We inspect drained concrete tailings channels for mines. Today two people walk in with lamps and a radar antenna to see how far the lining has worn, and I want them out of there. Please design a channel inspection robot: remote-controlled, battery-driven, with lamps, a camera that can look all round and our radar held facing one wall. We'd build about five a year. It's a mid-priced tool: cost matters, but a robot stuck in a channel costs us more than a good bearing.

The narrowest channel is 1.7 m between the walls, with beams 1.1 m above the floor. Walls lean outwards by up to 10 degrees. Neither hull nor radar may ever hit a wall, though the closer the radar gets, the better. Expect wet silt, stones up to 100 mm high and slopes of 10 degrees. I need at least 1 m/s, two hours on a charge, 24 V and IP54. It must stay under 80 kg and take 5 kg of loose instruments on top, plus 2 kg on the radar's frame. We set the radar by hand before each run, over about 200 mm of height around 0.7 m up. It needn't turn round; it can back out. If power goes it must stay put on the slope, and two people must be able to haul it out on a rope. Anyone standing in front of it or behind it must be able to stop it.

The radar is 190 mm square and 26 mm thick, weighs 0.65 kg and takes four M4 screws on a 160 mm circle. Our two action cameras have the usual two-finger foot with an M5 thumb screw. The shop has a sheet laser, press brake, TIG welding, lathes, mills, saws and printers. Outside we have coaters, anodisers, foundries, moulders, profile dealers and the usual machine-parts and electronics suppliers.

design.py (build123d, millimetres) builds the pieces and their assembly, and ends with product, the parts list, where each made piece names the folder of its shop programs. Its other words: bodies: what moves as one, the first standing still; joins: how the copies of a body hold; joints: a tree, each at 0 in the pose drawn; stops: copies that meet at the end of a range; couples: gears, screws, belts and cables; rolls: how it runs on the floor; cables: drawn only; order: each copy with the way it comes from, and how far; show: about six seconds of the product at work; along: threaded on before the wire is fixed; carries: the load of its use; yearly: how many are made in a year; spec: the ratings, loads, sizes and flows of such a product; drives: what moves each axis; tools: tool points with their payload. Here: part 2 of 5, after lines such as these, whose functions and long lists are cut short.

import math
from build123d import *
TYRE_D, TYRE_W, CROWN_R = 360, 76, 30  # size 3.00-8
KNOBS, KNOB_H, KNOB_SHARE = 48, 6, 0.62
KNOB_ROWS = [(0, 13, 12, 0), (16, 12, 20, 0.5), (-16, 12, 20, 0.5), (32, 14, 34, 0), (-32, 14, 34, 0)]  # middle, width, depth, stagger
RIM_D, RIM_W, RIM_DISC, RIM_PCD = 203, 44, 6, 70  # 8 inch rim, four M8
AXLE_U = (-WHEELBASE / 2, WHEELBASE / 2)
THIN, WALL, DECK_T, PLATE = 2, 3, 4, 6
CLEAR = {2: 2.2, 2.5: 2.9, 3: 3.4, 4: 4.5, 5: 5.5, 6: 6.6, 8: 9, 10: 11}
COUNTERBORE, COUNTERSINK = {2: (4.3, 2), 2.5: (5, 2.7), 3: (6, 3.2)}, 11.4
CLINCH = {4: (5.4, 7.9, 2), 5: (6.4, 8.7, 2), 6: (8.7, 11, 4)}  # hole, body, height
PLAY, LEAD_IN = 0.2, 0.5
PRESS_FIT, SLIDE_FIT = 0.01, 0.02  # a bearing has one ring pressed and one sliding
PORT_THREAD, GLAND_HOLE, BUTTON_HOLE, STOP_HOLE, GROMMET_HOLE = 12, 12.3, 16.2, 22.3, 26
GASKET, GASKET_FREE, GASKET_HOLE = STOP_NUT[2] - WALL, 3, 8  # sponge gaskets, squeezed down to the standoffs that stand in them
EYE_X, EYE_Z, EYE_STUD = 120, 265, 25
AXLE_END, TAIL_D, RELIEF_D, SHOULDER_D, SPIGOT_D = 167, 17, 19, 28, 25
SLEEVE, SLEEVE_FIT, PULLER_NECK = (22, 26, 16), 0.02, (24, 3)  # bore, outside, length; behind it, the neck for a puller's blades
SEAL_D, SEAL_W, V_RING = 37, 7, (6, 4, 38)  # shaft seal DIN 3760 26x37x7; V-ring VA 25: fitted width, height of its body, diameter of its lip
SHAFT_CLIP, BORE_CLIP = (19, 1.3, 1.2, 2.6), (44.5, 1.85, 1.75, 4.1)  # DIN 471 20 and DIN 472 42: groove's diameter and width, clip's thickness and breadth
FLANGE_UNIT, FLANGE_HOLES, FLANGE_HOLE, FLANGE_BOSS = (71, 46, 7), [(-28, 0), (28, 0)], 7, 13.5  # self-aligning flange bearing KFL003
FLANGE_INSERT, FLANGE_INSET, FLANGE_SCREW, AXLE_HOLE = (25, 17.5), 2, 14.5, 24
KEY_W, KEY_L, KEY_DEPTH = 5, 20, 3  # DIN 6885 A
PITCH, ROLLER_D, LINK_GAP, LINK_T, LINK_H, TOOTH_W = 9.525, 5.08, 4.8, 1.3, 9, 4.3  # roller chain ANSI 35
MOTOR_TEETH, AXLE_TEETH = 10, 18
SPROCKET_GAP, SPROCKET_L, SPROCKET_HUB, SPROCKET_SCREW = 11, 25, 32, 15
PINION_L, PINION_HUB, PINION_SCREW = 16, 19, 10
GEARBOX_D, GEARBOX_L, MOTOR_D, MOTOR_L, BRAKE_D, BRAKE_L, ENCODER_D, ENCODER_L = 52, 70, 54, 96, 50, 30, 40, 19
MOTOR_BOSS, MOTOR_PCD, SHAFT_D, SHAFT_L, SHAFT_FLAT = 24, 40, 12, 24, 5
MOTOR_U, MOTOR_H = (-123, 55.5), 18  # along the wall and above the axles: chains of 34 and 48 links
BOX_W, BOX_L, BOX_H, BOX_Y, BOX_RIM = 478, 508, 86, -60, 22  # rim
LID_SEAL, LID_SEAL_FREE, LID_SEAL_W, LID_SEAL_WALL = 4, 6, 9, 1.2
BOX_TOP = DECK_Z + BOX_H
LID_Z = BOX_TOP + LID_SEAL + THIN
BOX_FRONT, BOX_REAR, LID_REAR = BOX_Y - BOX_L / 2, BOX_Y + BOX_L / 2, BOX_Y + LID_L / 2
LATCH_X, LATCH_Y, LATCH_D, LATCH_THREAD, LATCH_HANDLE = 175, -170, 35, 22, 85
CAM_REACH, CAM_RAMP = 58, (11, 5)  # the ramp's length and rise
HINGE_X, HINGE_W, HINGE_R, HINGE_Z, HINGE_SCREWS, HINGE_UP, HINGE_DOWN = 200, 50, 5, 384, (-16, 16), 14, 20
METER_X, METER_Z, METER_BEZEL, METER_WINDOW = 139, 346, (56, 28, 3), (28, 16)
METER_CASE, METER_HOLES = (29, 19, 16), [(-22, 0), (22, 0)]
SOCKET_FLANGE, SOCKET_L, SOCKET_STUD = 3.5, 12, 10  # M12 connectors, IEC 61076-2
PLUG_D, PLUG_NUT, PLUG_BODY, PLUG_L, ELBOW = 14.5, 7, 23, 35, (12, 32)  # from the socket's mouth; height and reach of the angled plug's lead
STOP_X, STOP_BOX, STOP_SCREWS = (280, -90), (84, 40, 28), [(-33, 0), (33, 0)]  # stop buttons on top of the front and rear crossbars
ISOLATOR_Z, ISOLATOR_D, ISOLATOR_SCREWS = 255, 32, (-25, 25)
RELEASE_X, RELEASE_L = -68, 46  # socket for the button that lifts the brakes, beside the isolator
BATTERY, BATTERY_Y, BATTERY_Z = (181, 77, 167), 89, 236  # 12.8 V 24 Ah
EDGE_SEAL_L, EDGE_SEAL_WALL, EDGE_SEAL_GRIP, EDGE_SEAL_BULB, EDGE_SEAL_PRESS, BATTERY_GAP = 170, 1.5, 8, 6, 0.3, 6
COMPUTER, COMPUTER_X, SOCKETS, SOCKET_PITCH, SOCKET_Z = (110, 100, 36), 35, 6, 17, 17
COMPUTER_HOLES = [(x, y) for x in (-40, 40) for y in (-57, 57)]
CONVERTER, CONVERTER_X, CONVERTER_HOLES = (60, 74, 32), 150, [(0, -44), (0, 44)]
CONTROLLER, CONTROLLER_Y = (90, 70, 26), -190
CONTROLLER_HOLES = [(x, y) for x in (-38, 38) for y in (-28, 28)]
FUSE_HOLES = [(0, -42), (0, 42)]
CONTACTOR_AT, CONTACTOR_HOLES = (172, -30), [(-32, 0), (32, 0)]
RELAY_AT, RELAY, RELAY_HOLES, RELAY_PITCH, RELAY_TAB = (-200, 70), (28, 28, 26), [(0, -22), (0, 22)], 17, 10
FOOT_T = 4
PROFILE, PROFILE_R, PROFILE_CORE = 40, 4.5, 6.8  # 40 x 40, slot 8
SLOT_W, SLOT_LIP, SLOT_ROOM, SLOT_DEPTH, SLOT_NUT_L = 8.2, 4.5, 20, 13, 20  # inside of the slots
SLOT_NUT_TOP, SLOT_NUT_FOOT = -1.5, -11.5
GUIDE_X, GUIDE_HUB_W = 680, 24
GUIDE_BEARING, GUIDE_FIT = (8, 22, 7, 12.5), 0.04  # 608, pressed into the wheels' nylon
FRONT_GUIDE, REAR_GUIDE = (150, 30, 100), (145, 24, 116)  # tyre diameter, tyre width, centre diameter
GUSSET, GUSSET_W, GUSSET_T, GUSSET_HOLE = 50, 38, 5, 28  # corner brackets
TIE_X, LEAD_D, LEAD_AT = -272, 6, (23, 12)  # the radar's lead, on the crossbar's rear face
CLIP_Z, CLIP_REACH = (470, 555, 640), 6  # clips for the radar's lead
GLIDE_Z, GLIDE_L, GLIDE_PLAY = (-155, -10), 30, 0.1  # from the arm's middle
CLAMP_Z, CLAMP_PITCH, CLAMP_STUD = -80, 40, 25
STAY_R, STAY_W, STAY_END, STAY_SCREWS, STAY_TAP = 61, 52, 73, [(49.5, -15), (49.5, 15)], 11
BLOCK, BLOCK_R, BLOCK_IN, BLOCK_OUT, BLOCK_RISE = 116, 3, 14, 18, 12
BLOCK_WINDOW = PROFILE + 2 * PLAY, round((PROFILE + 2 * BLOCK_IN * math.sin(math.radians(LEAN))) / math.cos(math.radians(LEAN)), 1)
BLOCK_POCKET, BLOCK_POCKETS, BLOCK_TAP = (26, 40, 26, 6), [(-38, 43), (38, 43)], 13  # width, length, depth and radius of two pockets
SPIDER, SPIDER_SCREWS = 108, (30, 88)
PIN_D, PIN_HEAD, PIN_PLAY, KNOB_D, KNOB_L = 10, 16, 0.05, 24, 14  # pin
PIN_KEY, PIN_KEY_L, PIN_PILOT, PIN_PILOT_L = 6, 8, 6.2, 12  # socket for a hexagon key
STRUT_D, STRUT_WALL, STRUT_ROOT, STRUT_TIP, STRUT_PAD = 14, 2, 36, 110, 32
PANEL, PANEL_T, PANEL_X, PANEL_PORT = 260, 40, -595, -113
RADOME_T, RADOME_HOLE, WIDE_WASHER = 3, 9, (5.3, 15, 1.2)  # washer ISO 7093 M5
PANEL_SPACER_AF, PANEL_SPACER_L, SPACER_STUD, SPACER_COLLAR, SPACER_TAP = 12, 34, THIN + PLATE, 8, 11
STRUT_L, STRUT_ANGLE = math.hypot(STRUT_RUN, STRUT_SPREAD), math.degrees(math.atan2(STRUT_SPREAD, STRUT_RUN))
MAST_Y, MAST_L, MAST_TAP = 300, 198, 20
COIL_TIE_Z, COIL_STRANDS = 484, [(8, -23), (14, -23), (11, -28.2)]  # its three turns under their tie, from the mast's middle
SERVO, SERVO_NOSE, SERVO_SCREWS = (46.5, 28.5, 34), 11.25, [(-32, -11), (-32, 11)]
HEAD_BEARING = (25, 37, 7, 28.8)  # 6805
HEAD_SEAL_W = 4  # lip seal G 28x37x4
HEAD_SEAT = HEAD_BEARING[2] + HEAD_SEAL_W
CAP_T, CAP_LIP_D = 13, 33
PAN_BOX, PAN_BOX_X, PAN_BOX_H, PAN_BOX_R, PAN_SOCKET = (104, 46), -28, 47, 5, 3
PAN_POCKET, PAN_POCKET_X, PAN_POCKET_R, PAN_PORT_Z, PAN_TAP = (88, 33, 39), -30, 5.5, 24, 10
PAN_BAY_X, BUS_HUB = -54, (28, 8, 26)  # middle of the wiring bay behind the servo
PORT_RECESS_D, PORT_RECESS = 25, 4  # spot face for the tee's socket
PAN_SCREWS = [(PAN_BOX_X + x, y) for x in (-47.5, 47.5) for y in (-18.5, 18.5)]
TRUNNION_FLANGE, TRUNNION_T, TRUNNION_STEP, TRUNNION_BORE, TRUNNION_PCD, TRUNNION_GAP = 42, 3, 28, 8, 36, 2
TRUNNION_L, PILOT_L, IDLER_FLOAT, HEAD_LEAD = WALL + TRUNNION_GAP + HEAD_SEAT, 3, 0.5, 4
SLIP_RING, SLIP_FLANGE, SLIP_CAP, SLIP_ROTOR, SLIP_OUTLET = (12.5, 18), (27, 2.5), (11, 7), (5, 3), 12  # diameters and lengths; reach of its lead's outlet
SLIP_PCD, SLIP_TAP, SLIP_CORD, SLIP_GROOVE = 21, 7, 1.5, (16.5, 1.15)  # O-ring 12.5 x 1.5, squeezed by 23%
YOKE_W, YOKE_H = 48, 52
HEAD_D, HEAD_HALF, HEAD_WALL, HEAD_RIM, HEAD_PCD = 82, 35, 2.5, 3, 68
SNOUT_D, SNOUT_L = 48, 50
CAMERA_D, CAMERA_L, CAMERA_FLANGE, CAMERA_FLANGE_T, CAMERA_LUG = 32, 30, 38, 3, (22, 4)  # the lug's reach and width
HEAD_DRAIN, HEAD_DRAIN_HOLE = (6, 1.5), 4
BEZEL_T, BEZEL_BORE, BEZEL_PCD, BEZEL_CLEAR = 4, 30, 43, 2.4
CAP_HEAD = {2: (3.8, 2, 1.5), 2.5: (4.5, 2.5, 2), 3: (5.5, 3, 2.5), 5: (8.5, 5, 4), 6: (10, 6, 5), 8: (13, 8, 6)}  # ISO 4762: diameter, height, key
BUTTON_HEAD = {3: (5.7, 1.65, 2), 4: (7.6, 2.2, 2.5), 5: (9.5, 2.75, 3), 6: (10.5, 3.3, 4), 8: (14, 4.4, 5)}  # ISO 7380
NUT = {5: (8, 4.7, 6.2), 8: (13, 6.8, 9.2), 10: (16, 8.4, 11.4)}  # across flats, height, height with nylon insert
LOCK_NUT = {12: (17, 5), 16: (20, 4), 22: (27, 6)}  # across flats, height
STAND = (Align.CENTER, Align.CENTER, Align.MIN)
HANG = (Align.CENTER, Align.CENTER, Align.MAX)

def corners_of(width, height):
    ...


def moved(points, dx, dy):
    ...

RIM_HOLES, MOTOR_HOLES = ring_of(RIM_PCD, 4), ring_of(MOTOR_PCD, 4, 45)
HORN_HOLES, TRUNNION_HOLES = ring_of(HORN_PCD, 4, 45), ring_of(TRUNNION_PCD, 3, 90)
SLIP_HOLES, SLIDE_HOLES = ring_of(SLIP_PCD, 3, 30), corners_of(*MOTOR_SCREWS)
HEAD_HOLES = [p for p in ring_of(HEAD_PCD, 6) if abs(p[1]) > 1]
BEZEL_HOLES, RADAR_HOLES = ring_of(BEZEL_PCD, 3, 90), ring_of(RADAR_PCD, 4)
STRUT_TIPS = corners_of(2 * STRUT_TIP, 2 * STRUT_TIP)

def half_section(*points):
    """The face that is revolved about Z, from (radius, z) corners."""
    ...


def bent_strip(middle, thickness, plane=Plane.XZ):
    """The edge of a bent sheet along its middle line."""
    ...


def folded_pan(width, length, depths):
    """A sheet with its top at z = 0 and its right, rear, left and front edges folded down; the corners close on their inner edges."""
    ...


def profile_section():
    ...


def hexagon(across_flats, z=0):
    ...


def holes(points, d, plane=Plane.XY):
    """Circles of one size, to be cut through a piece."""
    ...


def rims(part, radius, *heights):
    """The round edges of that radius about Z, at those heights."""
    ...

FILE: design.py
def make_hinge_block():
    """Hinged about x; the arm enters the window from +z and stops on its edge."""
    with BuildPart() as block:
        with BuildSketch(Plane.XY.offset(-BLOCK_OUT)):
            with Locations((0, BLOCK_RISE)):
                RectangleRounded(BLOCK, BLOCK, BLOCK_R)
            with Locations((PLAY, 0)):
                RectangleRounded(*BLOCK_WINDOW, PROFILE_R, mode=Mode.SUBTRACT)
        extrude(amount=BLOCK_OUT + BLOCK_IN)
        with BuildSketch(Plane.XY.offset(-BLOCK_OUT)):
            with Locations(*BLOCK_POCKETS):
                RectangleRounded(*BLOCK_POCKET[:2], BLOCK_POCKET[3])
        extrude(amount=BLOCK_POCKET[2], mode=Mode.SUBTRACT)
        extrude(holes(moved(corners_of(*SPIDER_SCREWS), 0, BLOCK_RISE), 5, Plane.XY.offset(-BLOCK_OUT)), amount=BLOCK_TAP, mode=Mode.SUBTRACT)
        extrude(holes(STAY_SCREWS, 5, Plane.XY.offset(BLOCK_IN)), amount=-STAY_TAP, mode=Mode.SUBTRACT)
        extrude(holes([(0, 0)], PIN_D, Plane.YZ), amount=-BLOCK / 2, mode=Mode.SUBTRACT)
        extrude(holes([(0, 0)], PIN_HEAD, Plane.YZ), amount=BLOCK / 2, mode=Mode.SUBTRACT)
    return block.part


def make_hinge_pin():
    """z = 0 is the shoulder that bears on the arm; drawn into the knob with a key, it takes the side play out of the hinge."""
    head, shank = (PIN_HEAD - PIN_PLAY) / 2, (PIN_D - PIN_PLAY) / 2
    cheek = (BLOCK - PROFILE) / 2
    neck, tip = PROFILE + cheek - 4, PROFILE + cheek + KNOB_L
    with BuildPart() as pin:
        revolve(half_section((0, -cheek), (head, -cheek), (head, 0), (shank, 0), (shank, neck), (4, neck), (4, tip), (0, tip)))
        chamfer(rims(pin, head, -cheek, 0) + rims(pin, shank, neck), LEAD_IN)
        chamfer(rims(pin, 4, tip), 1)
        extrude(holes([(0, 0)], PIN_PILOT, Plane.XY.offset(-cheek)), amount=PIN_PILOT_L, mode=Mode.SUBTRACT)
        extrude(hexagon(PIN_KEY + PIN_PLAY, -cheek), amount=PIN_KEY_L, mode=Mode.SUBTRACT)
    return pin.part


def make_hinge_knob():
    with BuildPart() as knob:
        Cylinder(KNOB_D / 2, KNOB_L, align=STAND)
        chamfer(rims(knob, KNOB_D / 2, 0, KNOB_L), 1)
        Hole(4)
    return knob.part


def make_spider_plate():
    with BuildPart() as plate:
        with BuildSketch():
            RectangleRounded(SPIDER, SPIDER, 5)
        extrude(amount=PLATE)
        extrude(holes(corners_of(*SPIDER_SCREWS), CLEAR[5]), amount=PLATE, mode=Mode.SUBTRACT)
    return plate.part


def make_strut():
    """A tube along z with two parallel mitres."""
    with BuildPart() as strut:
        with BuildSketch(Plane.XY.offset(-STRUT_D)):
            Circle(STRUT_D / 2)
            Circle(STRUT_D / 2 - STRUT_WALL, mode=Mode.SUBTRACT)
        extrude(amount=STRUT_L + 2 * STRUT_D)
        mitre = Plane.XY.rotated((0, -STRUT_ANGLE, 0))
        split(bisect_by=mitre, keep=Keep.TOP)
        split(bisect_by=Plane((0, 0, STRUT_L), z_dir=mitre.z_dir), keep=Keep.BOTTOM)
    return strut.part


def make_strut_pad():
    with BuildPart() as pad:
        with BuildSketch():
            RectangleRounded(STRUT_PAD, STRUT_PAD, 5)
        extrude(amount=PLATE)
        Hole(2.5)
    return pad.part


def make_panel_pan():
    with BuildPart() as pan:
        add(folded_pan(PANEL, PANEL, [PANEL_T] * 4))
        for points, d in ((STRUT_TIPS, CLEAR[5]), (RADAR_HOLES, CLEAR[4]), ([(0, PANEL_PORT)], GLAND_HOLE)):
            extrude(holes(points, d), amount=-THIN, mode=Mode.SUBTRACT)
    return pan.part


def make_panel_spacer():
    """Its stud draws the pan onto a strut's pad, metal on metal. The radome lies on z = 0, round a collar that takes its screw's force."""
    tip = PANEL_SPACER_L + SPACER_STUD
    with BuildPart() as spacer:
        extrude(hexagon(PANEL_SPACER_AF), amount=PANEL_SPACER_L)
        Cylinder(2.5, tip, align=STAND)
        Cylinder(SPACER_COLLAR / 2, RADOME_T, align=HANG)
        chamfer(rims(spacer, 2.5, tip), LEAD_IN)
        chamfer(rims(spacer, SPACER_COLLAR / 2, -RADOME_T), LEAD_IN / 2)
        extrude(holes([(0, 0)], 5, Plane.XY.offset(-RADOME_T)), amount=SPACER_TAP, mode=Mode.SUBTRACT)
    return spacer.part


def make_radome():
    with BuildPart() as radome:
        with BuildSketch():
            RectangleRounded(PANEL - 2 * THIN - 1, PANEL - 2 * THIN - 1, 2)
        extrude(amount=RADOME_T)
        extrude(holes(STRUT_TIPS, RADOME_HOLE), amount=RADOME_T, mode=Mode.SUBTRACT)
    return radome.part


# ================================================================ mast and head
def make_mast():
    with BuildPart() as mast:
        extrude(profile_section(), amount=MAST_L)
        with Locations((0, 0, MAST_L)):
            Hole(4, MAST_TAP)
    return mast.part


def make_pan_housing():
    """+x is the front. The socket underneath sits on the mast; the bay behind the servo holds the wiring, and drains through its floor."""
    with BuildPart() as housing:
        with BuildSketch():
            with Locations((PAN_BOX_X, 0)):
                RectangleRounded(*PAN_BOX, PAN_BOX_R)
        extrude(amount=PAN_BOX_H)
        with BuildSketch():
            RectangleRounded(PROFILE + 2 * PLAY, PROFILE + 2 * PLAY, PROFILE_R)
        extrude(amount=PAN_SOCKET, mode=Mode.SUBTRACT)
        with BuildSketch(Plane.XY.offset(PAN_BOX_H)):
            with Locations((PAN_POCKET_X, 0)):
                RectangleRounded(*PAN_POCKET[:2], PAN_POCKET_R)
        extrude(amount=-PAN_POCKET[2], mode=Mode.SUBTRACT)
        Hole(CLEAR[8] / 2)
        extrude(holes(PAN_SCREWS, 3, Plane.XY.offset(PAN_BOX_H)), amount=-PAN_TAP, mode=Mode.SUBTRACT)
        extrude(holes([(PAN_BAY_X, 0)], 5), amount=PAN_BOX_H, mode=Mode.SUBTRACT)
        for d, depth in ((PORT_RECESS_D, PORT_RECESS), (GLAND_HOLE, PAN_BOX[1] / 2)):
            extrude(holes([(PAN_BAY_X, PAN_PORT_Z)], d, Plane.XZ.offset(-PAN_BOX[1] / 2)), amount=depth, mode=Mode.SUBTRACT)
        extrude(holes([(0, PAN_PORT_Z)], PORT_THREAD, Plane.YZ), amount=-PAN_BOX[0], mode=Mode.SUBTRACT)
    return housing.part


def make_pan_cap():
    seat = (HEAD_BEARING[1] - PRESS_FIT) / 2
    with BuildPart() as cap:
        with BuildSketch():
            with Locations((PAN_BOX_X, 0)):
                RectangleRounded(*PAN_BOX, PAN_BOX_R)
        extrude(amount=CAP_T)
        with Locations((0, 0, CAP_T)):
            CounterBoreHole(CAP_LIP_D / 2, seat, HEAD_SEAT)
            for points, d in ((PAN_SCREWS, 3), (SERVO_SCREWS, 2.5)):
                with Locations(*points):
                    CounterBoreHole(CLEAR[d] / 2, COUNTERBORE[d][0] / 2, COUNTERBORE[d][1])
        chamfer(rims(cap, seat, CAP_T), LEAD_IN)
    return cap.part


def trunnion_blank(short):
    """z = 0 is the flange's underside. The seal runs on the step, and the journal slides into the bearing."""
    step, journal = TRUNNION_L - HEAD_BEARING[2] - short, (HEAD_BEARING[0] - SLIDE_FIT) / 2
    with BuildPart() as blank:
        revolve(half_section((0, TRUNNION_T), (TRUNNION_FLANGE / 2, TRUNNION_T), (TRUNNION_FLANGE / 2, 0), (TRUNNION_STEP / 2, 0),
                             (TRUNNION_STEP / 2, -step), (journal, -step), (journal, -TRUNNION_L), (0, -TRUNNION_L)))
        chamfer(rims(blank, journal, -TRUNNION_L) + rims(blank, TRUNNION_STEP / 2, -step) + rims(blank, TRUNNION_FLANGE / 2, TRUNNION_T), LEAD_IN)
        extrude(holes(TRUNNION_HOLES, CLEAR[3]), amount=TRUNNION_T, mode=Mode.SUBTRACT)
    return blank.part


def make_trunnion():
    """Drives the pan or the tilt axis: its end bears on the servo's horn, and a blind pilot centres it there."""
    with BuildPart() as trunnion:
        add(trunnion_blank(0))
        extrude(holes([(0, 0)], TRUNNION_BORE, Plane.XY.offset(-TRUNNION_L)), amount=PILOT_L, mode=Mode.SUBTRACT)
        chamfer(rims(trunnion, TRUNNION_BORE / 2, -TRUNNION_L), LEAD_IN)
        with Locations(*[(x, y, TRUNNION_T) for x, y in HORN_HOLES]):
            CounterBoreHole(CLEAR[2] / 2, COUNTERBORE[2][0] / 2, COUNTERBORE[2][1])
    return trunnion.part


def make_idler_trunnion():
    """Its shoulder stands clear of the bearing, so the error of the folded yoke puts no load on it; the slip ring lies in its bore."""
    bore, top = (SLIP_RING[0] + PLAY) / 2, Plane.XY.offset(TRUNNION_T)
    with BuildPart() as trunnion:
        add(trunnion_blank(IDLER_FLOAT))
        with Locations(top):
            CounterBoreHole(bore, SLIP_GROOVE[0] / 2, SLIP_GROOVE[1])
        chamfer(rims(trunnion, bore, -TRUNNION_L), LEAD_IN)
        extrude(holes(SLIP_HOLES, 2.5, top), amount=-SLIP_TAP, mode=Mode.SUBTRACT)
    return trunnion.part


def make_yoke():
    inside = HEAD_HALF + TRUNNION_GAP
    arm = inside + WALL / 2
    with BuildPart() as yoke:
        extrude(bent_strip([(-arm, YOKE_H), (-arm, WALL / 2), (arm, WALL / 2), (arm, YOKE_H)], WALL), amount=YOKE_W / 2, both=True)
        faces = [Plane.XY, *[Plane((x, 0, YOKE_H), Plane.YZ.x_dir, Plane.YZ.z_dir) for x in (-inside - WALL, inside)]]
        with BuildSketch(*faces[1:]):
            Circle(YOKE_W / 2)
        extrude(amount=WALL)
        with BuildSketch(*faces):
            Circle((TRUNNION_STEP + PLAY) / 2)
            with Locations(*TRUNNION_HOLES):
                Circle(1.5)
        extrude(amount=WALL, mode=Mode.SUBTRACT)
    return yoke.part


def make_head_shell():
    """z is the tilt axis and +y is up; the camera looks along +x. The bezel presses the camera's flange onto a gasket in the snout,
    and the notch for the flange's lug lets out the water that stands in front of that gasket."""
    half, room, boss = HEAD_HALF - HEAD_RIM, HEAD_D / 2 - HEAD_WALL, HEAD_HALF - CAP_T
    mouth, underside = Plane.YZ.offset(SNOUT_L), Plane.XZ.offset(HEAD_D / 2)
    with BuildPart() as shell:
        Cylinder(HEAD_D / 2, 2 * half)
        extrude(holes([(0, 0)], SNOUT_D, mouth), amount=-SNOUT_L / 2)
        Hole(room)
        with BuildSketch():
            for x, y in HEAD_HOLES:
                SlotCenterPoint((1.04 * x, 1.04 * y), (x, y), 8)
            Circle(room + 1, mode=Mode.INTERSECT)
        extrude(amount=boss, both=True)
        for way in (-1, 1):
            extrude(holes(HEAD_HOLES, 4, Plane.XY.offset(way * boss)), amount=-6 * way, mode=Mode.SUBTRACT)
        extrude(holes([(0, 0)], CAMERA_D + 3 * PLAY, mouth), amount=-CAMERA_L, mode=Mode.SUBTRACT)
        extrude(holes([(0, 0)], CAMERA_FLANGE + 2 * PLAY, mouth), amount=-CAMERA_FLANGE_T - GASKET, mode=Mode.SUBTRACT)
        with BuildSketch(mouth):
            Rectangle(SNOUT_D, CAMERA_LUG[1] + 2 * PLAY, align=(Align.MAX, Align.CENTER))
        extrude(amount=-CAMERA_FLANGE_T - PLAY, mode=Mode.SUBTRACT)
        extrude(holes(BEZEL_HOLES, 1.7, mouth), amount=-7, mode=Mode.SUBTRACT)
        for d, depth in ((HEAD_DRAIN[0] + PLAY, HEAD_DRAIN[1]), (HEAD_DRAIN_HOLE, 2 * HEAD_WALL)):
            extrude(holes([(0, 0)], d, underside), amount=-depth, mode=Mode.SUBTRACT)
    return shell.part


def head_cover(servo_holes):
    """z = 0 is the inner face."""
    pilot, rim, seat = HEAD_D / 2 - HEAD_WALL - PLAY, CAP_T - HEAD_RIM, (HEAD_BEARING[1] - PRESS_FIT) / 2
    with BuildPart() as cover:
        revolve(half_section((0, 0), (pilot, 0), (pilot, rim), (HEAD_D / 2, rim), (HEAD_D / 2, CAP_T), (0, CAP_T)))
        with Locations((0, 0, CAP_T)):
            CounterBoreHole(CAP_LIP_D / 2, seat, HEAD_SEAT)
        chamfer(rims(cover, pilot, 0) + rims(cover, seat, CAP_T), LEAD_IN)
        chamfer(rims(cover, HEAD_D / 2, CAP_T), 1.5)
        for points, d in ((HEAD_HOLES, 3), (servo_holes, 2.5)):
            for x, y in points:
                with Locations((x, y, CAP_T)):
                    CounterBoreHole(CLEAR[d] / 2, COUNTERBORE[d][0] / 2, COUNTERBORE[d][1])
    return cover.part


def make_servo_cover():
    return head_cover(SERVO_SCREWS)


def make_idler_cover():
    return head_cover([])


def make_camera_gasket():
    """Squeezed from 3 to 2, which takes up the scatter of the printed seat."""
    with BuildPart() as gasket:
        Cylinder(CAMERA_FLANGE / 2, GASKET_FREE, align=STAND)
        Hole(CAMERA_D / 2)
    return gasket.part


def make_lens_bezel():
    with BuildPart() as bezel:
        Cylinder(SNOUT_D / 2, BEZEL_T, align=STAND)
        Hole(BEZEL_BORE / 2)
        chamfer(rims(bezel, BEZEL_BORE / 2, BEZEL_T), 2)
        extrude(holes(BEZEL_HOLES, BEZEL_CLEAR), amount=BEZEL_T, mode=Mode.SUBTRACT)
    return bezel.part


# ================================================================ bought: fasteners
def make_cap_screw(d, length):
    head, height, key = CAP_HEAD[d]
    with BuildPart() as screw:
        Cylinder(d / 2, length, align=HANG)
        Cylinder(head / 2, height, align=STAND)
        extrude(hexagon(key, height), amount=-0.55 * height, mode=Mode.SUBTRACT)
    return screw.part


def make_button_screw(d, length):
    head, height, key = BUTTON_HEAD[d]
    with BuildPart() as screw:
        revolve(half_section((0, -length), (d / 2, -length), (d / 2, 0), (head / 2, 0), (head / 2, 0.25 * height), (0.42 * head, 0.65 * height), (0.26 * head, height), (0, height)))
        extrude(hexagon(key, height), amount=-0.6 * height, mode=Mode.SUBTRACT)
    return screw.part


def make_countersunk_screw(length):
    with BuildPart() as screw:
        revolve(half_section((0, -length), (2.5, -length), (2.5, -3.1), (5.6, 0), (0, 0)))
        extrude(hexagon(3), amount=-2, mode=Mode.SUBTRACT)
    return screw.part


def make_hex_bolt(length):
    with BuildPart() as bolt:
        Cylinder(4, length, align=HANG)
        extrude(hexagon(NUT[8][0]), amount=5.3)
    return bolt.part


def make_set_screw(d, length):
    with BuildPart() as screw:
        Cylinder(d / 2, length, align=HANG)
        chamfer(rims(screw, d / 2, -length), 0.1 * d)
        extrude(hexagon(d / 2), amount=-0.4 * d, mode=Mode.SUBTRACT)
    return screw.part


def make_tapping_screw():
    with BuildPart() as screw:
        revolve(half_section((0, -9.5), (0.2, -9.5), (1.1, -7.7), (1.1, 0), (2.1, 0), (2.1, 1.1), (1.4, 1.8), (0, 1.8)))
        for turn in (0, 90):
            with Locations(Pos(0, 0, 1.8) * Rot(0, 0, turn)):
                Box(2, 0.5, 1, align=HANG, mode=Mode.SUBTRACT)
    return screw.part


def make_nut(d, nylon=True):
    flats, height, top = NUT[d]
    with BuildPart() as nut:
        extrude(hexagon(flats), amount=height)
        if nylon:
            Cylinder(0.46 * flats, top, align=STAND)
        Hole(d / 2)
    return nut.part


def make_lock_nut(d):
    with BuildPart() as nut:
        extrude(hexagon(LOCK_NUT[d][0]), amount=LOCK_NUT[d][1])
        Hole(d / 2)
    return nut.part


def make_ring(bore, outside, height):
    """Washers, shims, sleeves, inserts, standoffs and the rings of ball bearings."""
    with BuildPart() as ring:
        Cylinder(outside / 2, height, align=STAND)
        Hole(bore / 2)
    return ring.part


def make_inner_ring(bearing):
    return make_ring(bearing[0], bearing[3], bearing[2])


def make_outer_ring(bearing):
    return make_ring(bearing[3] + 0.6, bearing[1], bearing[2])


def make_insert():
    with BuildPart() as insert:
        Cylinder(2, 4, align=HANG)
        Hole(1.5)
    return insert.part


def make_clinch_nut(d):
    shank, body, height = CLINCH[d]
    with BuildPart() as nut:
        Cylinder(body / 2, height, align=STAND)
        Cylinder(shank / 2, 0.9, align=HANG)
        Hole(d / 2)
    return nut.part


def make_slot_nut(d, places=(0,)):
    """Lies along x under the lips of a slot, its nose between them; z = 0 is the profile's face."""
    with BuildPart() as nut:
        with BuildSketch(Plane.YZ):
            side = [(6, SLOT_NUT_FOOT), (9.5, -8), (9.5, -SLOT_LIP), (3.9, -SLOT_LIP), (3.9, SLOT_NUT_TOP)]
            Polygon(*side, *[(-y, z) for y, z in reversed(side)], align=None)
        extrude(amount=SLOT_NUT_L / 2 + max(places), both=True)
        with Locations(*[(x, 0) for x in places]):
            Hole(d / 2, SLOT_DEPTH)
    return nut.part


def make_glide():
    """Runs along x in a slot; screwed tight to the carriage, its wings still clear the lips. z = 0 is the profile's face."""
    nose, lip = (SLOT_W - GLIDE_PLAY) / 2, -SLOT_LIP - PLAY
    with BuildPart() as glide:
        with BuildSketch(Plane.YZ):
            side = [(6, SLOT_NUT_FOOT), (9.5, -8), (9.5, lip), (nose, lip), (nose, 0)]
            Polygon(*side, *[(-y, z) for y, z in reversed(side)], align=None)
        extrude(amount=GLIDE_L / 2, both=True)
        Hole(2.5, SLOT_DEPTH)
    return glide.part


def make_lead_clip():
    """Snaps into a slot and holds a lead that runs along x. z = 0 is the profile's face."""
    with BuildPart() as clip:
        with BuildSketch(Plane.YZ):
            side = [(3.5, -SLOT_LIP - 2), (4.6, -SLOT_LIP), (4, -SLOT_LIP), (4, 0), (8, 0), (8, 2)]
            Polygon(*side, *[(-y, z) for y, z in reversed(side)], align=None)
            with Locations((0, -SLOT_LIP - 2)):
                Rectangle(6, 2 * (SLOT_LIP + 2), mode=Mode.SUBTRACT)
            with Locations((0, CLIP_REACH)):
                Circle(LEAD_D / 2 + 1.5)
                Circle(LEAD_D / 2, mode=Mode.SUBTRACT)
            with Locations((0, CLIP_REACH + LEAD_D / 2)):
                Rectangle(4, LEAD_D, mode=Mode.SUBTRACT)
        extrude(amount=5, both=True)
    return clip.part


def circlip(groove, thickness, breadth):
    """As it lies in its groove, with its gap and eyes on +x; the breadth is negative in a bore."""
    middle = groove / 2 + breadth / 2
    with BuildPart() as clip:
        with BuildSketch():
            Circle(middle + abs(breadth) / 2)
            Circle(middle - abs(breadth) / 2, mode=Mode.SUBTRACT)
            with PolarLocations(groove / 2 + 0.7 * breadth, 2, -14, 56):
                Circle(0.65 * abs(breadth))
                Circle(1, mode=Mode.SUBTRACT)
            with Locations((middle, 0)):
                Rectangle(3 * abs(breadth), 0.12 * middle, mode=Mode.SUBTRACT)
        extrude(amount=thickness)
    return clip.part


def make_shaft_circlip():
    return circlip(SHAFT_CLIP[0], SHAFT_CLIP[2], SHAFT_CLIP[3])


def make_bore_circlip():
    return circlip(BORE_CLIP[0], BORE_CLIP[2], -BORE_CLIP[3])


def make_gusset():
    with BuildPart() as gusset:
        with BuildSketch(Plane.XZ):
            Polygon((0, 0), (GUSSET, 0), (GUSSET, GUSSET_T), (GUSSET_T, GUSSET), (0, GUSSET), align=None)
        extrude(amount=GUSSET_W / 2, both=True)
        with Locations((GUSSET_T + GUSSET / 2, 0, GUSSET_T)):
            Box(GUSSET, GUSSET_W - 6, GUSSET, align=STAND, mode=Mode.SUBTRACT)
        extrude(holes([(GUSSET_HOLE, 0)], CLEAR[6]), amount=GUSSET_T, mode=Mode.SUBTRACT)
        extrude(holes([(0, GUSSET_HOLE)], CLEAR[6], Plane.YZ), amount=GUSSET_T, mode=Mode.SUBTRACT)
    return gusset.part


def make_clamp_knob():
    with BuildPart() as knob:
        Cylinder(4, CLAMP_STUD, align=HANG)
        Cylinder(8, 12, align=STAND)
        with BuildSketch(Plane.XY.offset(12)):
            Circle(16)
            with PolarLocations(19, 6):
                Circle(6, mode=Mode.SUBTRACT)
        extrude(amount=10)
    return knob.part


def make_thumb_screw():
    with BuildPart() as screw:
        revolve(half_section((0, -21), (2.5, -21), (2.5, 0), (5.5, 0), (5.5, 40), (0, 40)))
        with BuildSketch(Plane.XY.offset(28)):
            with PolarLocations(4, 3):
                SlotOverall(13, 6)
        extrude(amount=12)
    return screw.part


def make_eye_bolt():
    with BuildPart() as bolt:
        Cylinder(5, EYE_STUD, align=HANG)
        Cylinder(12.5, 8, align=STAND)
        with Locations(Pos(0, 0, 23) * Rot(0, 90, 0)):
            Torus(17.5, 5)
    return bolt.part


def make_cable_tie():
    """Round the crossbar and the radar's lead."""
    with BuildPart() as tie:
        with BuildSketch():
            RectangleRounded(PROFILE + 2.4, PROFILE + 2.4, PROFILE_R + 1.2)
            with Locations((PROFILE / 2 + 2.5, -10)):
                Rectangle(5, 7)
            with Locations(LEAD_AT):
                Circle(LEAD_D / 2 + 1.2)
                Rectangle(LEAD_D, LEAD_D, align=(Align.MAX, Align.CENTER), mode=Mode.SUBTRACT)
                Circle(LEAD_D / 2, mode=Mode.SUBTRACT)
            RectangleRounded(PROFILE, PROFILE, PROFILE_R, mode=Mode.SUBTRACT)
        extrude(amount=2.4, both=True)
    return tie.part


def make_coil_tie():
    """Round the mast and the three turns of the coil."""
    with BuildPart() as tie:
        with BuildSketch(mode=Mode.PRIVATE) as bundle:
            RectangleRounded(PROFILE, PROFILE, PROFILE_R)
            with Locations(*COIL_STRANDS):
                Circle(LEAD_D / 2)
            make_hull()
        with BuildSketch():
            offset(bundle.sketch, amount=1.2)
            with Locations((PROFILE / 2 + 2.5, 10)):
                Rectangle(5, 7)
            add(bundle.sketch, mode=Mode.SUBTRACT)
        extrude(amount=2.4, both=True)
    return tie.part


# ================================================================ bought: wheels and drives
def make_tyre():
    bead, crown, half, step = RIM_D / 2, TYRE_D / 2, TYRE_W / 2, 360 / KNOBS
    with BuildPart() as tyre:
        with BuildSketch(Plane.XZ) as casing:
            side = [(bead, RIM_W / 2), (bead + 10, RIM_W / 2), (bead + 24, half - 3), (crown - KNOB_H, half - 3)]
            Polygon(*[(r, -z) for r, z in side], *reversed(side), align=None)
            fillet(casing.vertices().group_by(Axis.X)[-1], CROWN_R)
            fillet(casing.vertices().group_by(Axis.X)[2], 25)
            with Locations((bead + 40, 0)):
                RectangleRounded(54, TYRE_W - 18, 25, mode=Mode.SUBTRACT)
            with Locations((bead + 10, 0)):
                Rectangle(24, RIM_W - 14, mode=Mode.SUBTRACT)
        revolve()
        knobs = []
        for middle, width, depth, stagger in KNOB_ROWS:
            with BuildPart(mode=Mode.PRIVATE) as knob:
                with BuildSketch(Plane.XZ):
                    with Locations((crown - 40, 0)):
                        RectangleRounded(80, TYRE_W, CROWN_R + 1)
                        RectangleRounded(64, TYRE_W - 10, CROWN_R - 2, mode=Mode.SUBTRACT)
                    with Locations((crown, middle)):
                        Rectangle(2 * depth, width, mode=Mode.INTERSECT)
                revolve(revolution_arc=KNOB_SHARE * step)
            knobs += [Rot(0, 0, (k + stagger - KNOB_SHARE / 2) * step) * knob.part for k in range(KNOBS)]
        add(knobs)
    return tyre.part


def make_rim():
    seat, half = RIM_D / 2, RIM_W / 2
    with BuildPart() as rim:
        side = [(0, RIM_DISC / 2), (seat - 7, RIM_DISC / 2), (seat - 4, half + 3), (seat + 9, half + 3), (seat + 9, half), (seat, half)]
        revolve(half_section(*side, *[(r, -z) for r, z in reversed(side)]))
        Hole((SPIGOT_D + PLAY) / 2)
        with Locations(*RIM_HOLES):
            Hole(CLEAR[8] / 2)
        with BuildSketch(mode=Mode.PRIVATE) as window:
            Polygon((50, -12), (84, -26), (89, 0), (84, 26), (50, 12), align=None)
            fillet(window.vertices(), 6)
        with BuildSketch():
            with PolarLocations(0, 8, 22.5):
                add(window.sketch)
        extrude(amount=RIM_DISC, both=True, mode=Mode.SUBTRACT)
        with Locations(Pos(seat - 4, 0, 12) * Rot(0, -65, 0)):
            Cylinder(4, 26, align=STAND)
    return rim.part


def guide_tyre(wheel):
    outside, width, centre = wheel
    with BuildPart() as tyre:
        with BuildSketch(Plane.XZ) as tread:
            with Locations(((outside + centre) / 4, 0)):
                Rectangle((outside - centre) / 2, width)
            fillet(tread.vertices().group_by(Axis.X)[-1], width / 2 - 1)
            fillet(tread.vertices().group_by(Axis.X)[0], (width - GUIDE_HUB_W) / 2 + 1)
        revolve()
    return tyre.part


def make_front_guide_tyre():
    return guide_tyre(FRONT_GUIDE)


def make_rear_guide_tyre():
    return guide_tyre(REAR_GUIDE)


def make_spoked_centre():
    outside, half = FRONT_GUIDE[2] / 2, GUIDE_HUB_W / 2
    with BuildPart() as centre:
        with BuildSketch():
            Circle(outside)
            Circle(outside - 4, mode=Mode.SUBTRACT)
            Circle(16)
        extrude(amount=half, both=True)
        with PolarLocations(outside / 2 + 5, 6):
            Box(outside - 14, 9, GUIDE_HUB_W - 6)
        Hole(GUIDE_BEARING[1] / 2 - 2)
        with Locations(*[Rot(turn, 0, 0) * Pos(0, 0, half) for turn in (0, 180)]):
            Hole((GUIDE_BEARING[1] - GUIDE_FIT) / 2, GUIDE_BEARING[2])
    return centre.part


def make_disc_centre():
    outside, half = REAR_GUIDE[2] / 2, GUIDE_HUB_W / 2
    with BuildPart() as centre:
        revolve(half_section((0, -half), (16, -half), (outside, 1 - half), (outside, half - 1), (16, half), (0, half)))
        Hole(GUIDE_BEARING[1] / 2 - 2)
        with Locations(*[Rot(turn, 0, 0) * Pos(0, 0, half) for turn in (0, 180)]):
            Hole((GUIDE_BEARING[1] - GUIDE_FIT) / 2, GUIDE_BEARING[2])
    return centre.part


def make_gearmotor():
    """Gearbox, motor, brake and encoder."""
    can = -GEARBOX_L - MOTOR_L
    brake, tail = can - BRAKE_L, can - BRAKE_L - ENCODER_L
    with BuildPart() as motor:
        revolve(half_section((0, 3), (MOTOR_BOSS / 2, 3), (MOTOR_BOSS / 2, 0), (GEARBOX_D / 2, 0), (GEARBOX_D / 2, -GEARBOX_L), (MOTOR_D / 2, -GEARBOX_L),
                             (MOTOR_D / 2, can), (BRAKE_D / 2, can), (BRAKE_D / 2, brake), (ENCODER_D / 2, brake), (ENCODER_D / 2, tail), (0, tail)))
        chamfer(rims(motor, MOTOR_D / 2, can) + rims(motor, BRAKE_D / 2, brake) + rims(motor, ENCODER_D / 2, tail), 1.5)
        Hole(SHAFT_D / 2 + 0.05, 20)
        extrude(holes(MOTOR_HOLES, 5), amount=-12, mode=Mode.SUBTRACT)
    return motor.part


def make_motor_shaft():
    with BuildPart() as shaft:
        with Locations((0, 0, SHAFT_L)):
            Cylinder(SHAFT_D / 2, SHAFT_L + 20, align=HANG)
        chamfer(rims(shaft, SHAFT_D / 2, SHAFT_L), LEAD_IN)
        with Locations((0, -SHAFT_FLAT - 1, 6)):
            Box(SHAFT_D, 2, SHAFT_L, align=STAND, mode=Mode.SUBTRACT)
    return shaft.part


def pitch_radius(teeth):
    return PITCH / 2 / math.sin(math.pi / teeth)


def toothed_disc(teeth):
    """The teeth of a chain sprocket, with a roller's seat on +x."""
    seat = ROLLER_D / 2 + 0.15
    with BuildSketch() as disc:
        Circle(PITCH / 2 * (0.6 + 1 / math.tan(math.pi / teeth)))
        with PolarLocations(pitch_radius(teeth), teeth):
            Circle(seat, mode=Mode.SUBTRACT)
            Polygon((-1.3, -0.87 * seat), (4, -seat - 2.9), (4, seat + 2.9), (-1.3, 0.87 * seat), align=None, mode=Mode.SUBTRACT)
    return disc.sketch


def make_motor_sprocket():
    """Its teeth lie next to the gearbox. The flat in its bore carries the torque; the set screw only keeps it on the shaft."""
    with BuildPart() as sprocket:
        extrude(toothed_disc(MOTOR_TEETH), amount=TOOTH_W)
        Cylinder(PINION_HUB / 2, PINION_L, align=STAND)
        with BuildSketch():
            Circle(SHAFT_D / 2 + 0.01)
            with Locations((0, -SHAFT_FLAT - 1.01)):
                Rectangle(SHAFT_D, 2, mode=Mode.SUBTRACT)
        extrude(amount=PINION_L, mode=Mode.SUBTRACT)
        extrude(holes([(0, PINION_SCREW)], 4, Plane.XZ), amount=PINION_HUB, mode=Mode.SUBTRACT)
    return sprocket.part


def make_axle_sprocket():
    with BuildPart() as sprocket:
        extrude(toothed_disc(AXLE_TEETH), amount=TOOTH_W)
        Cylinder(SPROCKET_HUB / 2, SPROCKET_L, align=STAND)
        Hole(TAIL_D / 2 + 0.005)
        with Locations((0, -TAIL_D / 2, 0)):
            Box(KEY_W + 0.03, 2 * (KEY_W - KEY_DEPTH + 0.3), SPROCKET_L, align=STAND, mode=Mode.SUBTRACT)
        extrude(holes([(0, SPROCKET_SCREW)], 5, Plane.XZ), amount=SPROCKET_HUB, mode=Mode.SUBTRACT)
    return sprocket.part


def chain_pins(wheels):
    """Where the pins of a chain lie that runs anticlockwise round wheels of (x, y, teeth, angle of a seat)."""
    radii = [pitch_radius(teeth) for _, _, teeth, _ in wheels]
    normals = []
    for k, a in enumerate(wheels):
        b, step = wheels[(k + 1) % len(wheels)], radii[k] - radii[(k + 1) % len(wheels)]
        normals.append(math.atan2(b[1] - a[1], b[0] - a[0]) - math.acos(step / math.dist(a[:2], b[:2])))
    seated = []
    for k, (x, y, teeth, phase) in enumerate(wheels):
        start, wrap = normals[k - 1], (normals[k] - normals[k - 1]) % math.tau
        past = sorted((math.radians(phase) + math.tau * n / teeth - start) % math.tau for n in range(teeth))
        turns = [start + a for a in past if a <= wrap]
        seated.append([Vector(x + radii[k] * math.cos(a), y + radii[k] * math.sin(a)) for a in turns])
    runs = [(row[-1], seated[(k + 1) % len(seated)][0]) for k, row in enumerate(seated)]
    counts = [round((b - a).length / PITCH) for a, b in runs]
    counts[0] += (sum(counts) + sum(len(row) - 1 for row in seated)) % 2
    return [p for row, (a, b), n in zip(seated, runs, counts) for p in row + [a + (b - a) * (i / n) for i in range(1, n)]]


def roller_chain(wheels):
    pins = chain_pins(wheels)
    links = list(zip(pins, pins[1:] + pins[:1]))
    with BuildPart() as chain:
        for outer in (0, 1):
            with BuildSketch(*[Plane.XY.offset(way * (LINK_GAP / 2 + (outer + 0.5) * LINK_T)) for way in (-1, 1)]):
                with Locations(*pins):
                    Circle(LINK_H / 2 - 0.6 * outer)
                with Locations(*[Pos((a + b) / 2) * Rot(0, 0, math.degrees(math.atan2(b.Y - a.Y, b.X - a.X))) for a, b in links[outer::2]]):
                    Rectangle(PITCH, 6.2)
            extrude(amount=LINK_T / 2, both=True)
        extrude(holes(pins, ROLLER_D), amount=LINK_GAP / 2, both=True)
    return chain.part


def make_short_chain():
    return roller_chain([(AXLE_U[0], 0, AXLE_TEETH, 0), (MOTOR_U[0], MOTOR_H, MOTOR_TEETH, 0)])


def make_long_chain():
    return roller_chain([(MOTOR_U[1], MOTOR_H, MOTOR_TEETH, 0), (AXLE_U[1], 0, AXLE_TEETH, 0)])


def make_key():
    with BuildPart() as key:
        with BuildSketch(Plane.XZ.offset(TAIL_D / 2 - KEY_DEPTH)):
            SlotOverall(KEY_L, KEY_W, rotation=90)
        extrude(amount=KEY_W)
    return key.part


def make_flange_housing():
    """With the insert's outer ring, which swivels in it. z = 0 lies on the wall."""
    length, width, thickness = FLANGE_UNIT
    with BuildPart() as housing:
        with BuildSketch():
            Circle(width / 2)
            SlotOverall(length, length - 2 * FLANGE_HOLES[1][0])
        extrude(amount=thickness)
        Cylinder(width / 2 - 2, FLANGE_BOSS, align=STAND)
        chamfer(rims(housing, width / 2 - 2, FLANGE_BOSS), 2)
        Hole(FLANGE_INSERT[0] / 2 + 0.3)
        extrude(holes(FLANGE_HOLES, FLANGE_HOLE), amount=thickness, mode=Mode.SUBTRACT)
    return housing.part


def make_flange_insert():
    """The wide inner ring: it slides onto the axle, and its set screw locks it wherever it comes to lie."""
    with BuildPart() as insert:
        Cylinder(FLANGE_INSERT[0] / 2, FLANGE_INSERT[1], align=STAND)
        Hole(TAIL_D / 2 + 0.005)
        extrude(holes([(0, FLANGE_SCREW)], 4, Plane.XZ), amount=FLANGE_INSERT[0], mode=Mode.SUBTRACT)
    return insert.part


def make_wear_sleeve():
    """The seal's lip slides on over its chamfer."""
    with BuildPart() as sleeve:
        add(make_ring(*SLEEVE))
        chamfer(rims(sleeve, SLEEVE[1] / 2, 0), 1)
    return sleeve.part


def make_shaft_seal():
    """z = 0 is its open side, which faces the water and is packed with grease."""
    lip, case = SLEEVE[1] / 2, SEAL_D / 2 + 0.04
    with BuildPart() as seal:
        revolve(half_section((case, 0), (case, SEAL_W), (lip + 1, SEAL_W), (lip + 1, 4), (lip - 0.2, 2), (lip + 1, 1), (lip + 2.6, 1), (lip + 2.6, 5), (case - 1.4, 5), (case - 1.4, 0)))
    return seal.part


def make_v_ring():
    """Turns with the sleeve and throws the silt off; its lip presses on the carrier's nose at z = 0."""
    bore, (width, body, lip) = SLEEVE[1] / 2 - 0.4, V_RING
    with BuildPart() as ring:
        revolve(half_section((bore, 1.3), (lip / 2 - 0.4, -0.2), (lip / 2, 0.6), (bore + 1.6, 2.2), (bore + body, 2.6), (bore + body, width), (bore, width)))
    return ring.part


def make_head_seal():
    """Its case lies on the bearing's outer ring, and its lip points outward."""
    lip, case = TRUNNION_STEP / 2, HEAD_BEARING[1] / 2 + 0.02
    with BuildPart() as seal:
        revolve(half_section((case, 0), (case, HEAD_SEAL_W), (case - 1, HEAD_SEAL_W), (case - 1, 1.6), (lip + 1.6, 1.6), (lip + 0.8, 3.6), (lip - 0.15, 3), (lip + 0.8, 0.6), (case - 2, 0.6), (case - 2, 0)))
    return seal.part

# ================================================================ bought: hinges and latches
def make_fixed_leaf():
    """Hinged about x; the leaf lies on the box's wall."""
    thickness = LID_REAR - BOX_REAR
    with BuildPart() as leaf:
        with Locations((0, -HINGE_R - thickness / 2, -2)):
            Box(HINGE_W, thickness, HINGE_DOWN + 6, align=HANG)
        with BuildSketch(*[Plane.YZ.offset(way * HINGE_W / 2 - 7 * way) for way in (-1, 1)]):
            Circle(HINGE_R)
            with Locations((-HINGE_R / 2, -HINGE_R)):
                Rectangle(HINGE_R, 2 * HINGE_R)
        extrude(amount=7, both=True)
        extrude(holes([(0, 0)], 5, Plane.YZ), amount=HINGE_W / 2, both=True)
        extrude(holes([(x, -HINGE_DOWN) for x in HINGE_SCREWS], CLEAR[4], Plane.XZ), amount=HINGE_R + thickness, mode=Mode.SUBTRACT)
    return leaf.part


def make_moving_leaf():
    """Its lug meets the fixed leaf when the lid stands upright."""
    with BuildPart() as leaf:
        with Locations((0, 2 - HINGE_R, HINGE_R + 1)):
            Box(HINGE_W, 4, HINGE_UP + 1, align=STAND)
        with BuildSketch(Plane.YZ):
            Circle(HINGE_R)
            with Locations((2 - HINGE_R, HINGE_R)):
                Rectangle(4, 2 * HINGE_R)
            with Locations((6, 2 - HINGE_R)):
                Rectangle(12, 4)
            Circle(2.55, mode=Mode.SUBTRACT)
        extrude(amount=HINGE_W / 2 - 14 - PLAY, both=True)
        extrude(holes([(x, HINGE_UP) for x in HINGE_SCREWS], CLEAR[4], Plane.XZ), amount=HINGE_R, mode=Mode.SUBTRACT)
    return leaf.part


def make_lid_gasket():
    """A hollow D at its free height; the shut lid squeezes it from 6 to 4, drawn half into the lid and half into the rim."""
    width, length = BOX_W - 5 * THIN - LID_SEAL_W, BOX_L - 5 * THIN - LID_SEAL_W
    with BuildPart() as gasket:
        with BuildSketch(mode=Mode.PRIVATE) as loop:
            RectangleRounded(width, length, 16)
        with BuildSketch(Plane.XZ):
            for inset, mode in ((0, Mode.ADD), (LID_SEAL_WALL, Mode.SUBTRACT)):
                with BuildSketch(mode=Mode.PRIVATE) as section:
                    with Locations((width / 2, LID_SEAL_FREE / 2)):
                        Rectangle(LID_SEAL_W - 2 * inset, LID_SEAL_FREE - 2 * inset)
                    fillet(section.vertices().group_by(Axis.Y)[-1], LID_SEAL_W / 2 - 0.5 - inset)
                add(section.sketch, mode=mode)
        sweep(path=loop.wire())
    return gasket.part


def make_latch_body():
    with BuildPart() as body:
        Cylinder(LATCH_THREAD / 2, 14, align=HANG)
        Cylinder(LATCH_D / 2, 9, align=STAND)
        fillet(rims(body, LATCH_D / 2, 9), 4)
        Hole(6.05)
    return body.part


def make_latch_handle():
    with BuildPart() as handle:
        with Locations((0, 0, 9)):
            Cylinder(6, 23.2, align=HANG)
            Cylinder(7.5, 5, align=STAND)
        with BuildSketch(Plane.YZ):
            Polygon((0, 10), (LATCH_HANDLE - 40, 10), (LATCH_HANDLE - 34, 3), (LATCH_HANDLE, 3), (LATCH_HANDLE, 16), (LATCH_HANDLE - 34, 16), (0, 14), align=None)
        extrude(amount=5, both=True)
        with BuildSketch(Plane.XY.offset(3)):
            with Locations((0, LATCH_HANDLE - 20)):
                RectangleRounded(26, 42, 8)
        extrude(amount=14)
        with Locations((0, 0, -17)):
            Box(8, 8, 3, align=STAND)
        extrude(holes([(0, 0)], 5, Plane.XY.offset(-17)), amount=9, mode=Mode.SUBTRACT)
    return handle.part


def make_latch_cam():
    """z = 0 is the lid's top; the cranked tongue lies under the box's rim, and its bent tip draws the lid onto the gasket."""
    low, high = -14.2 - WALL / 2, BOX_TOP - THIN - LID_Z - WALL / 2
    with BuildPart() as cam:
        extrude(bent_strip([(-10, low), (19, low), (30, high), (CAM_REACH - CAM_RAMP[0], high), (CAM_REACH, high - CAM_RAMP[1])], WALL), amount=9.5, both=True)
        Box(8.1, 8.1, 40, mode=Mode.SUBTRACT)
    return cam.part


# ================================================================ bought: electrics
def make_battery():
    length, width, height = BATTERY
    posts = [(way * (length / 2 - 12), 10 - width / 2, height - 14) for way in (-1, 1)]
    with BuildPart() as battery:
        Box(*BATTERY, align=STAND)
        fillet(battery.edges().filter_by(Axis.Z), 4)
        with Locations(*posts):
            Box(24, 20, 14, align=STAND, mode=Mode.SUBTRACT)
            Cylinder(6, 5, align=STAND)
            Cylinder(4, 9, align=STAND)
    return battery.part


def make_edge_seal():
    """Clips over the deck's edge at y = 0; its sponge bulb is flattened where it presses on the battery."""
    with BuildPart() as seal:
        with BuildSketch(Plane.YZ):
            with Locations(((EDGE_SEAL_GRIP - EDGE_SEAL_WALL) / 2, 0)):
                RectangleRounded(EDGE_SEAL_GRIP + EDGE_SEAL_WALL, DECK_T + 2 * EDGE_SEAL_WALL, 1)
            with Locations((-EDGE_SEAL_WALL - EDGE_SEAL_BULB / 2 + 0.25, 0)):
                Circle(EDGE_SEAL_BULB / 2 + 0.25)
            Rectangle(2 * EDGE_SEAL_GRIP, DECK_T, align=(Align.MIN, Align.CENTER), mode=Mode.SUBTRACT)
            with Locations((-BATTERY_GAP - EDGE_SEAL_PRESS, 0)):
                Rectangle(EDGE_SEAL_BULB, 2 * EDGE_SEAL_BULB, align=(Align.MAX, Align.CENTER), mode=Mode.SUBTRACT)
        extrude(amount=EDGE_SEAL_L / 2, both=True)
    return seal.part


def finned_unit(size, ears):
    """A sealed case with cooling fins and screw ears at its ends."""
    width, length, height = size
    with BuildPart() as unit:
        Box(*size, align=STAND)
        with Locations((0, 0, height)):
            with GridLocations(8, 1, int(width / 8) - 1, 1):
                Box(4.5, length, 7, align=HANG, mode=Mode.SUBTRACT)
        with BuildSketch():
            RectangleRounded(width, length + 26, 5)
        extrude(amount=FOOT_T)
        extrude(holes(ears, CLEAR[4]), amount=FOOT_T, mode=Mode.SUBTRACT)
    return unit.part


def make_computer():
    with BuildPart() as computer:
        add(finned_unit(COMPUTER, COMPUTER_HOLES))
        with Locations(*[(0, way * COMPUTER[1] / 2, SOCKET_Z) for way in (-1, 1)]):
            with GridLocations(SOCKET_PITCH, 1, SOCKETS, 1):
                Box(14, 4, 10, mode=Mode.SUBTRACT)
    return computer.part


def make_converter():
    return finned_unit(CONVERTER, CONVERTER_HOLES)


def make_controller_sink():
    width, length, height = CONTROLLER
    with BuildPart() as sink:
        Box(width, length, 6, align=STAND)
        with GridLocations(width - 24, 1, 2, 1):
            Box(3, length, height, align=STAND)
        with Locations(*[(way * (width / 2 - 6), y, 0) for way in (-1, 1) for y in range(-21, 22, 6)]):
            Box(12, 2, height, align=STAND)
        extrude(holes(CONTROLLER_HOLES, 4), amount=6, mode=Mode.SUBTRACT)
    return sink.part


def make_controller_board():
    width, length, _ = CONTROLLER
    with BuildPart() as board:
        with Locations((0, 0, 6)):
            Box(width - 28, length, 3, align=STAND)
        with Locations((0, 7 - length / 2, 9)):
            Box(width - 30, 14, 15, align=STAND)
        with Locations((0, length / 2 - 4, 9)):
            Box(32, 8, 11, align=STAND)
        with Locations(*[Pos(x, 2, 15) * Rot(90, 0, 0) for x in (-18, 0, 18)]):
            Cylinder(6.5, 28)
    return board.part


def make_fuse_holder():
    with BuildPart() as holder:
        with BuildSketch():
            RectangleRounded(28, 98, 6)
        extrude(amount=FOOT_T)
        Box(28, 66, 16, align=STAND)
        with Locations((0, 0, 16)):
            Box(12, 44, 1.5, align=STAND)
            Box(12, 16, 7, align=STAND)
            with GridLocations(1, 32, 1, 2):
                Cylinder(4, 10, align=STAND)
        extrude(holes(FUSE_HOLES, CLEAR[4]), amount=FOOT_T, mode=Mode.SUBTRACT)
    return holder.part


def make_contactor():
    with BuildPart() as contactor:
        with BuildSketch():
            SlotOverall(80, 22)
        extrude(amount=FOOT_T)
        Cylinder(23, 42, align=STAND)
        with Locations((0, 0, 42)):
            Box(3, 40, 12, align=STAND)
            with GridLocations(24, 1, 2, 1):
                Cylinder(5, 10, align=STAND)
        with Locations(Pos(0, 14, 46) * Rot(0, 90, 0)):  # diode and pre-charge resistor across the studs
            Cylinder(4.5, 26)
        extrude(holes(CONTACTOR_HOLES, CLEAR[4]), amount=FOOT_T, mode=Mode.SUBTRACT)
    return contactor.part


def make_mast_relay():
    with BuildPart() as relay:
        with BuildSketch():
            SlotCenterToCenter(2 * RELAY_HOLES[1][1], 14, rotation=90)
        extrude(amount=FOOT_T)
        Box(*RELAY, align=STAND)
        with Locations((0, 0, RELAY[2])):
            with GridLocations(RELAY_PITCH, RELAY_PITCH, 2, 2):
                Box(6.3, 0.8, RELAY_TAB, align=STAND)  # blade terminals 6.3 x 0.8
        extrude(holes(RELAY_HOLES, CLEAR[4]), amount=FOOT_T, mode=Mode.SUBTRACT)
    return relay.part


def make_release_socket():
    """With its closing plug on, which gives way to the plug of the release button's lead."""
    with BuildPart() as socket:
        revolve(half_section((0, -RELEASE_L), (10, -RELEASE_L), (10, -12), (11, -12), (11, 0), (15, 0), (15, 4), (13, 4), (13, 28), (0, 28)))
        chamfer(rims(socket, 13, 28), 2)
    return socket.part


def make_battery_meter():
    """z = 0 lies on the box's wall."""
    with BuildPart() as meter:
        with BuildSketch():
            RectangleRounded(*METER_BEZEL[:2], 3)
        extrude(amount=METER_BEZEL[2])
        with BuildSketch():
            RectangleRounded(*METER_CASE[:2], 2)
        extrude(amount=-METER_CASE[2])
        with Locations((0, 0, METER_BEZEL[2])):
            Box(*METER_WINDOW, 1.5, align=HANG, mode=Mode.SUBTRACT)
        extrude(holes(METER_HOLES, CLEAR[4]), amount=METER_BEZEL[2], mode=Mode.SUBTRACT)
    return meter.part


def make_meter_window():
    with BuildPart() as window:
        with Locations((0, 0, METER_BEZEL[2] - 1.5)):
            Box(*METER_WINDOW, 1, align=STAND)
    return window.part


def make_isolator():
    with BuildPart() as isolator:
        with BuildSketch():
            SlotOverall(64, 40)
        extrude(amount=FOOT_T)
        Cylinder(ISOLATOR_D / 2, 26, align=HANG)
        Cylinder(10, 20, align=STAND)
        with Locations((0, 0, 20)):
            Box(8, 38, 16, align=STAND)
        extrude(holes([(-8, 0), (8, 0)], 8), amount=-38)
        extrude(holes([(x, 0) for x in ISOLATOR_SCREWS], CLEAR[4]), amount=FOOT_T, mode=Mode.SUBTRACT)
    return isolator.part


def make_stop_housing():
    """z = 0 lies on a crossbar. Its lead leaves at the -x end, beside the screw."""
    with BuildPart() as housing:
        with BuildSketch():
            RectangleRounded(*STOP_BOX[:2], 6)
        extrude(amount=STOP_BOX[2])
        extrude(holes(STOP_SCREWS, CLEAR[5]), amount=STOP_BOX[2], mode=Mode.SUBTRACT)
        extrude(holes(STOP_SCREWS, 10.5, Plane.XY.offset(FOOT_T)), amount=STOP_BOX[2], mode=Mode.SUBTRACT)
    return housing.part


def make_stop_button():
    """z = 0 is the top of its housing."""
    with BuildPart() as button:
        revolve(half_section((0, 0), (11, 0), (11, 8), (16, 8), (16, 22), (0, 22)))
        fillet(rims(button, 16, 22), 6)
    return button.part


def make_push_button():
    with BuildPart() as button:
        revolve(half_section((0, -24), (7, -24), (7, -10), (8, -10), (8, 0), (11, 0), (11, 4), (9, 4), (9, 10), (0, 10)))
        fillet(rims(button, 9, 10), 3)
    return button.part


def make_toggle_switch():
    with BuildPart() as switch:
        revolve(half_section((0, -24), (5.5, -24), (5.5, -10), (6, -10), (6, 7), (0, 7)))
        extrude(hexagon(16), amount=3)
        with Locations(Pos(0, 0, 5) * Rot(-20, 0, 0)):
            Cone(2, 3.5, 18, align=STAND)
    return switch.part


def make_gland():
    with BuildPart() as gland:
        revolve(half_section((0, -8), (6, -8), (6, 5.5), (8.2, 5.5), (8.2, 16), (6, 21), (0, 21)))
        extrude(hexagon(15), amount=3.5)
        Hole(3.3)
    return gland.part


def make_panel_socket():
    """z = 0 is the face that lies on its sealing washer."""
    with BuildPart() as socket:
        Cylinder(PORT_THREAD / 2, SOCKET_STUD, align=HANG)
        extrude(hexagon(17), amount=SOCKET_FLANGE)
        Cylinder(PORT_THREAD / 2, SOCKET_L, align=STAND)
        extrude(holes([(0, 0)], 8, Plane.XY.offset(-SOCKET_STUD)), amount=2, mode=Mode.SUBTRACT)
    return socket.part


def plug_nut(length, grip=6):
    """z = 0 is the socket's mouth, over which the nut is screwed."""
    with BuildPart() as nut:
        revolve(half_section((PORT_THREAD / 2, -PLUG_NUT), (PLUG_D / 2, -PLUG_NUT), (PLUG_D / 2, grip), (PORT_THREAD / 2, grip), (PORT_THREAD / 2, length), (0, length), (0, 0), (PORT_THREAD / 2, 0)))
    return nut.part


def make_lead_plug():
    with BuildPart() as plug:
        add(plug_nut(PLUG_BODY))
        with Locations((0, 0, PLUG_BODY)):
            Cone(PORT_THREAD / 2, 4, PLUG_L - PLUG_BODY, align=STAND)
        Hole(LEAD_D / 2)
    return plug.part
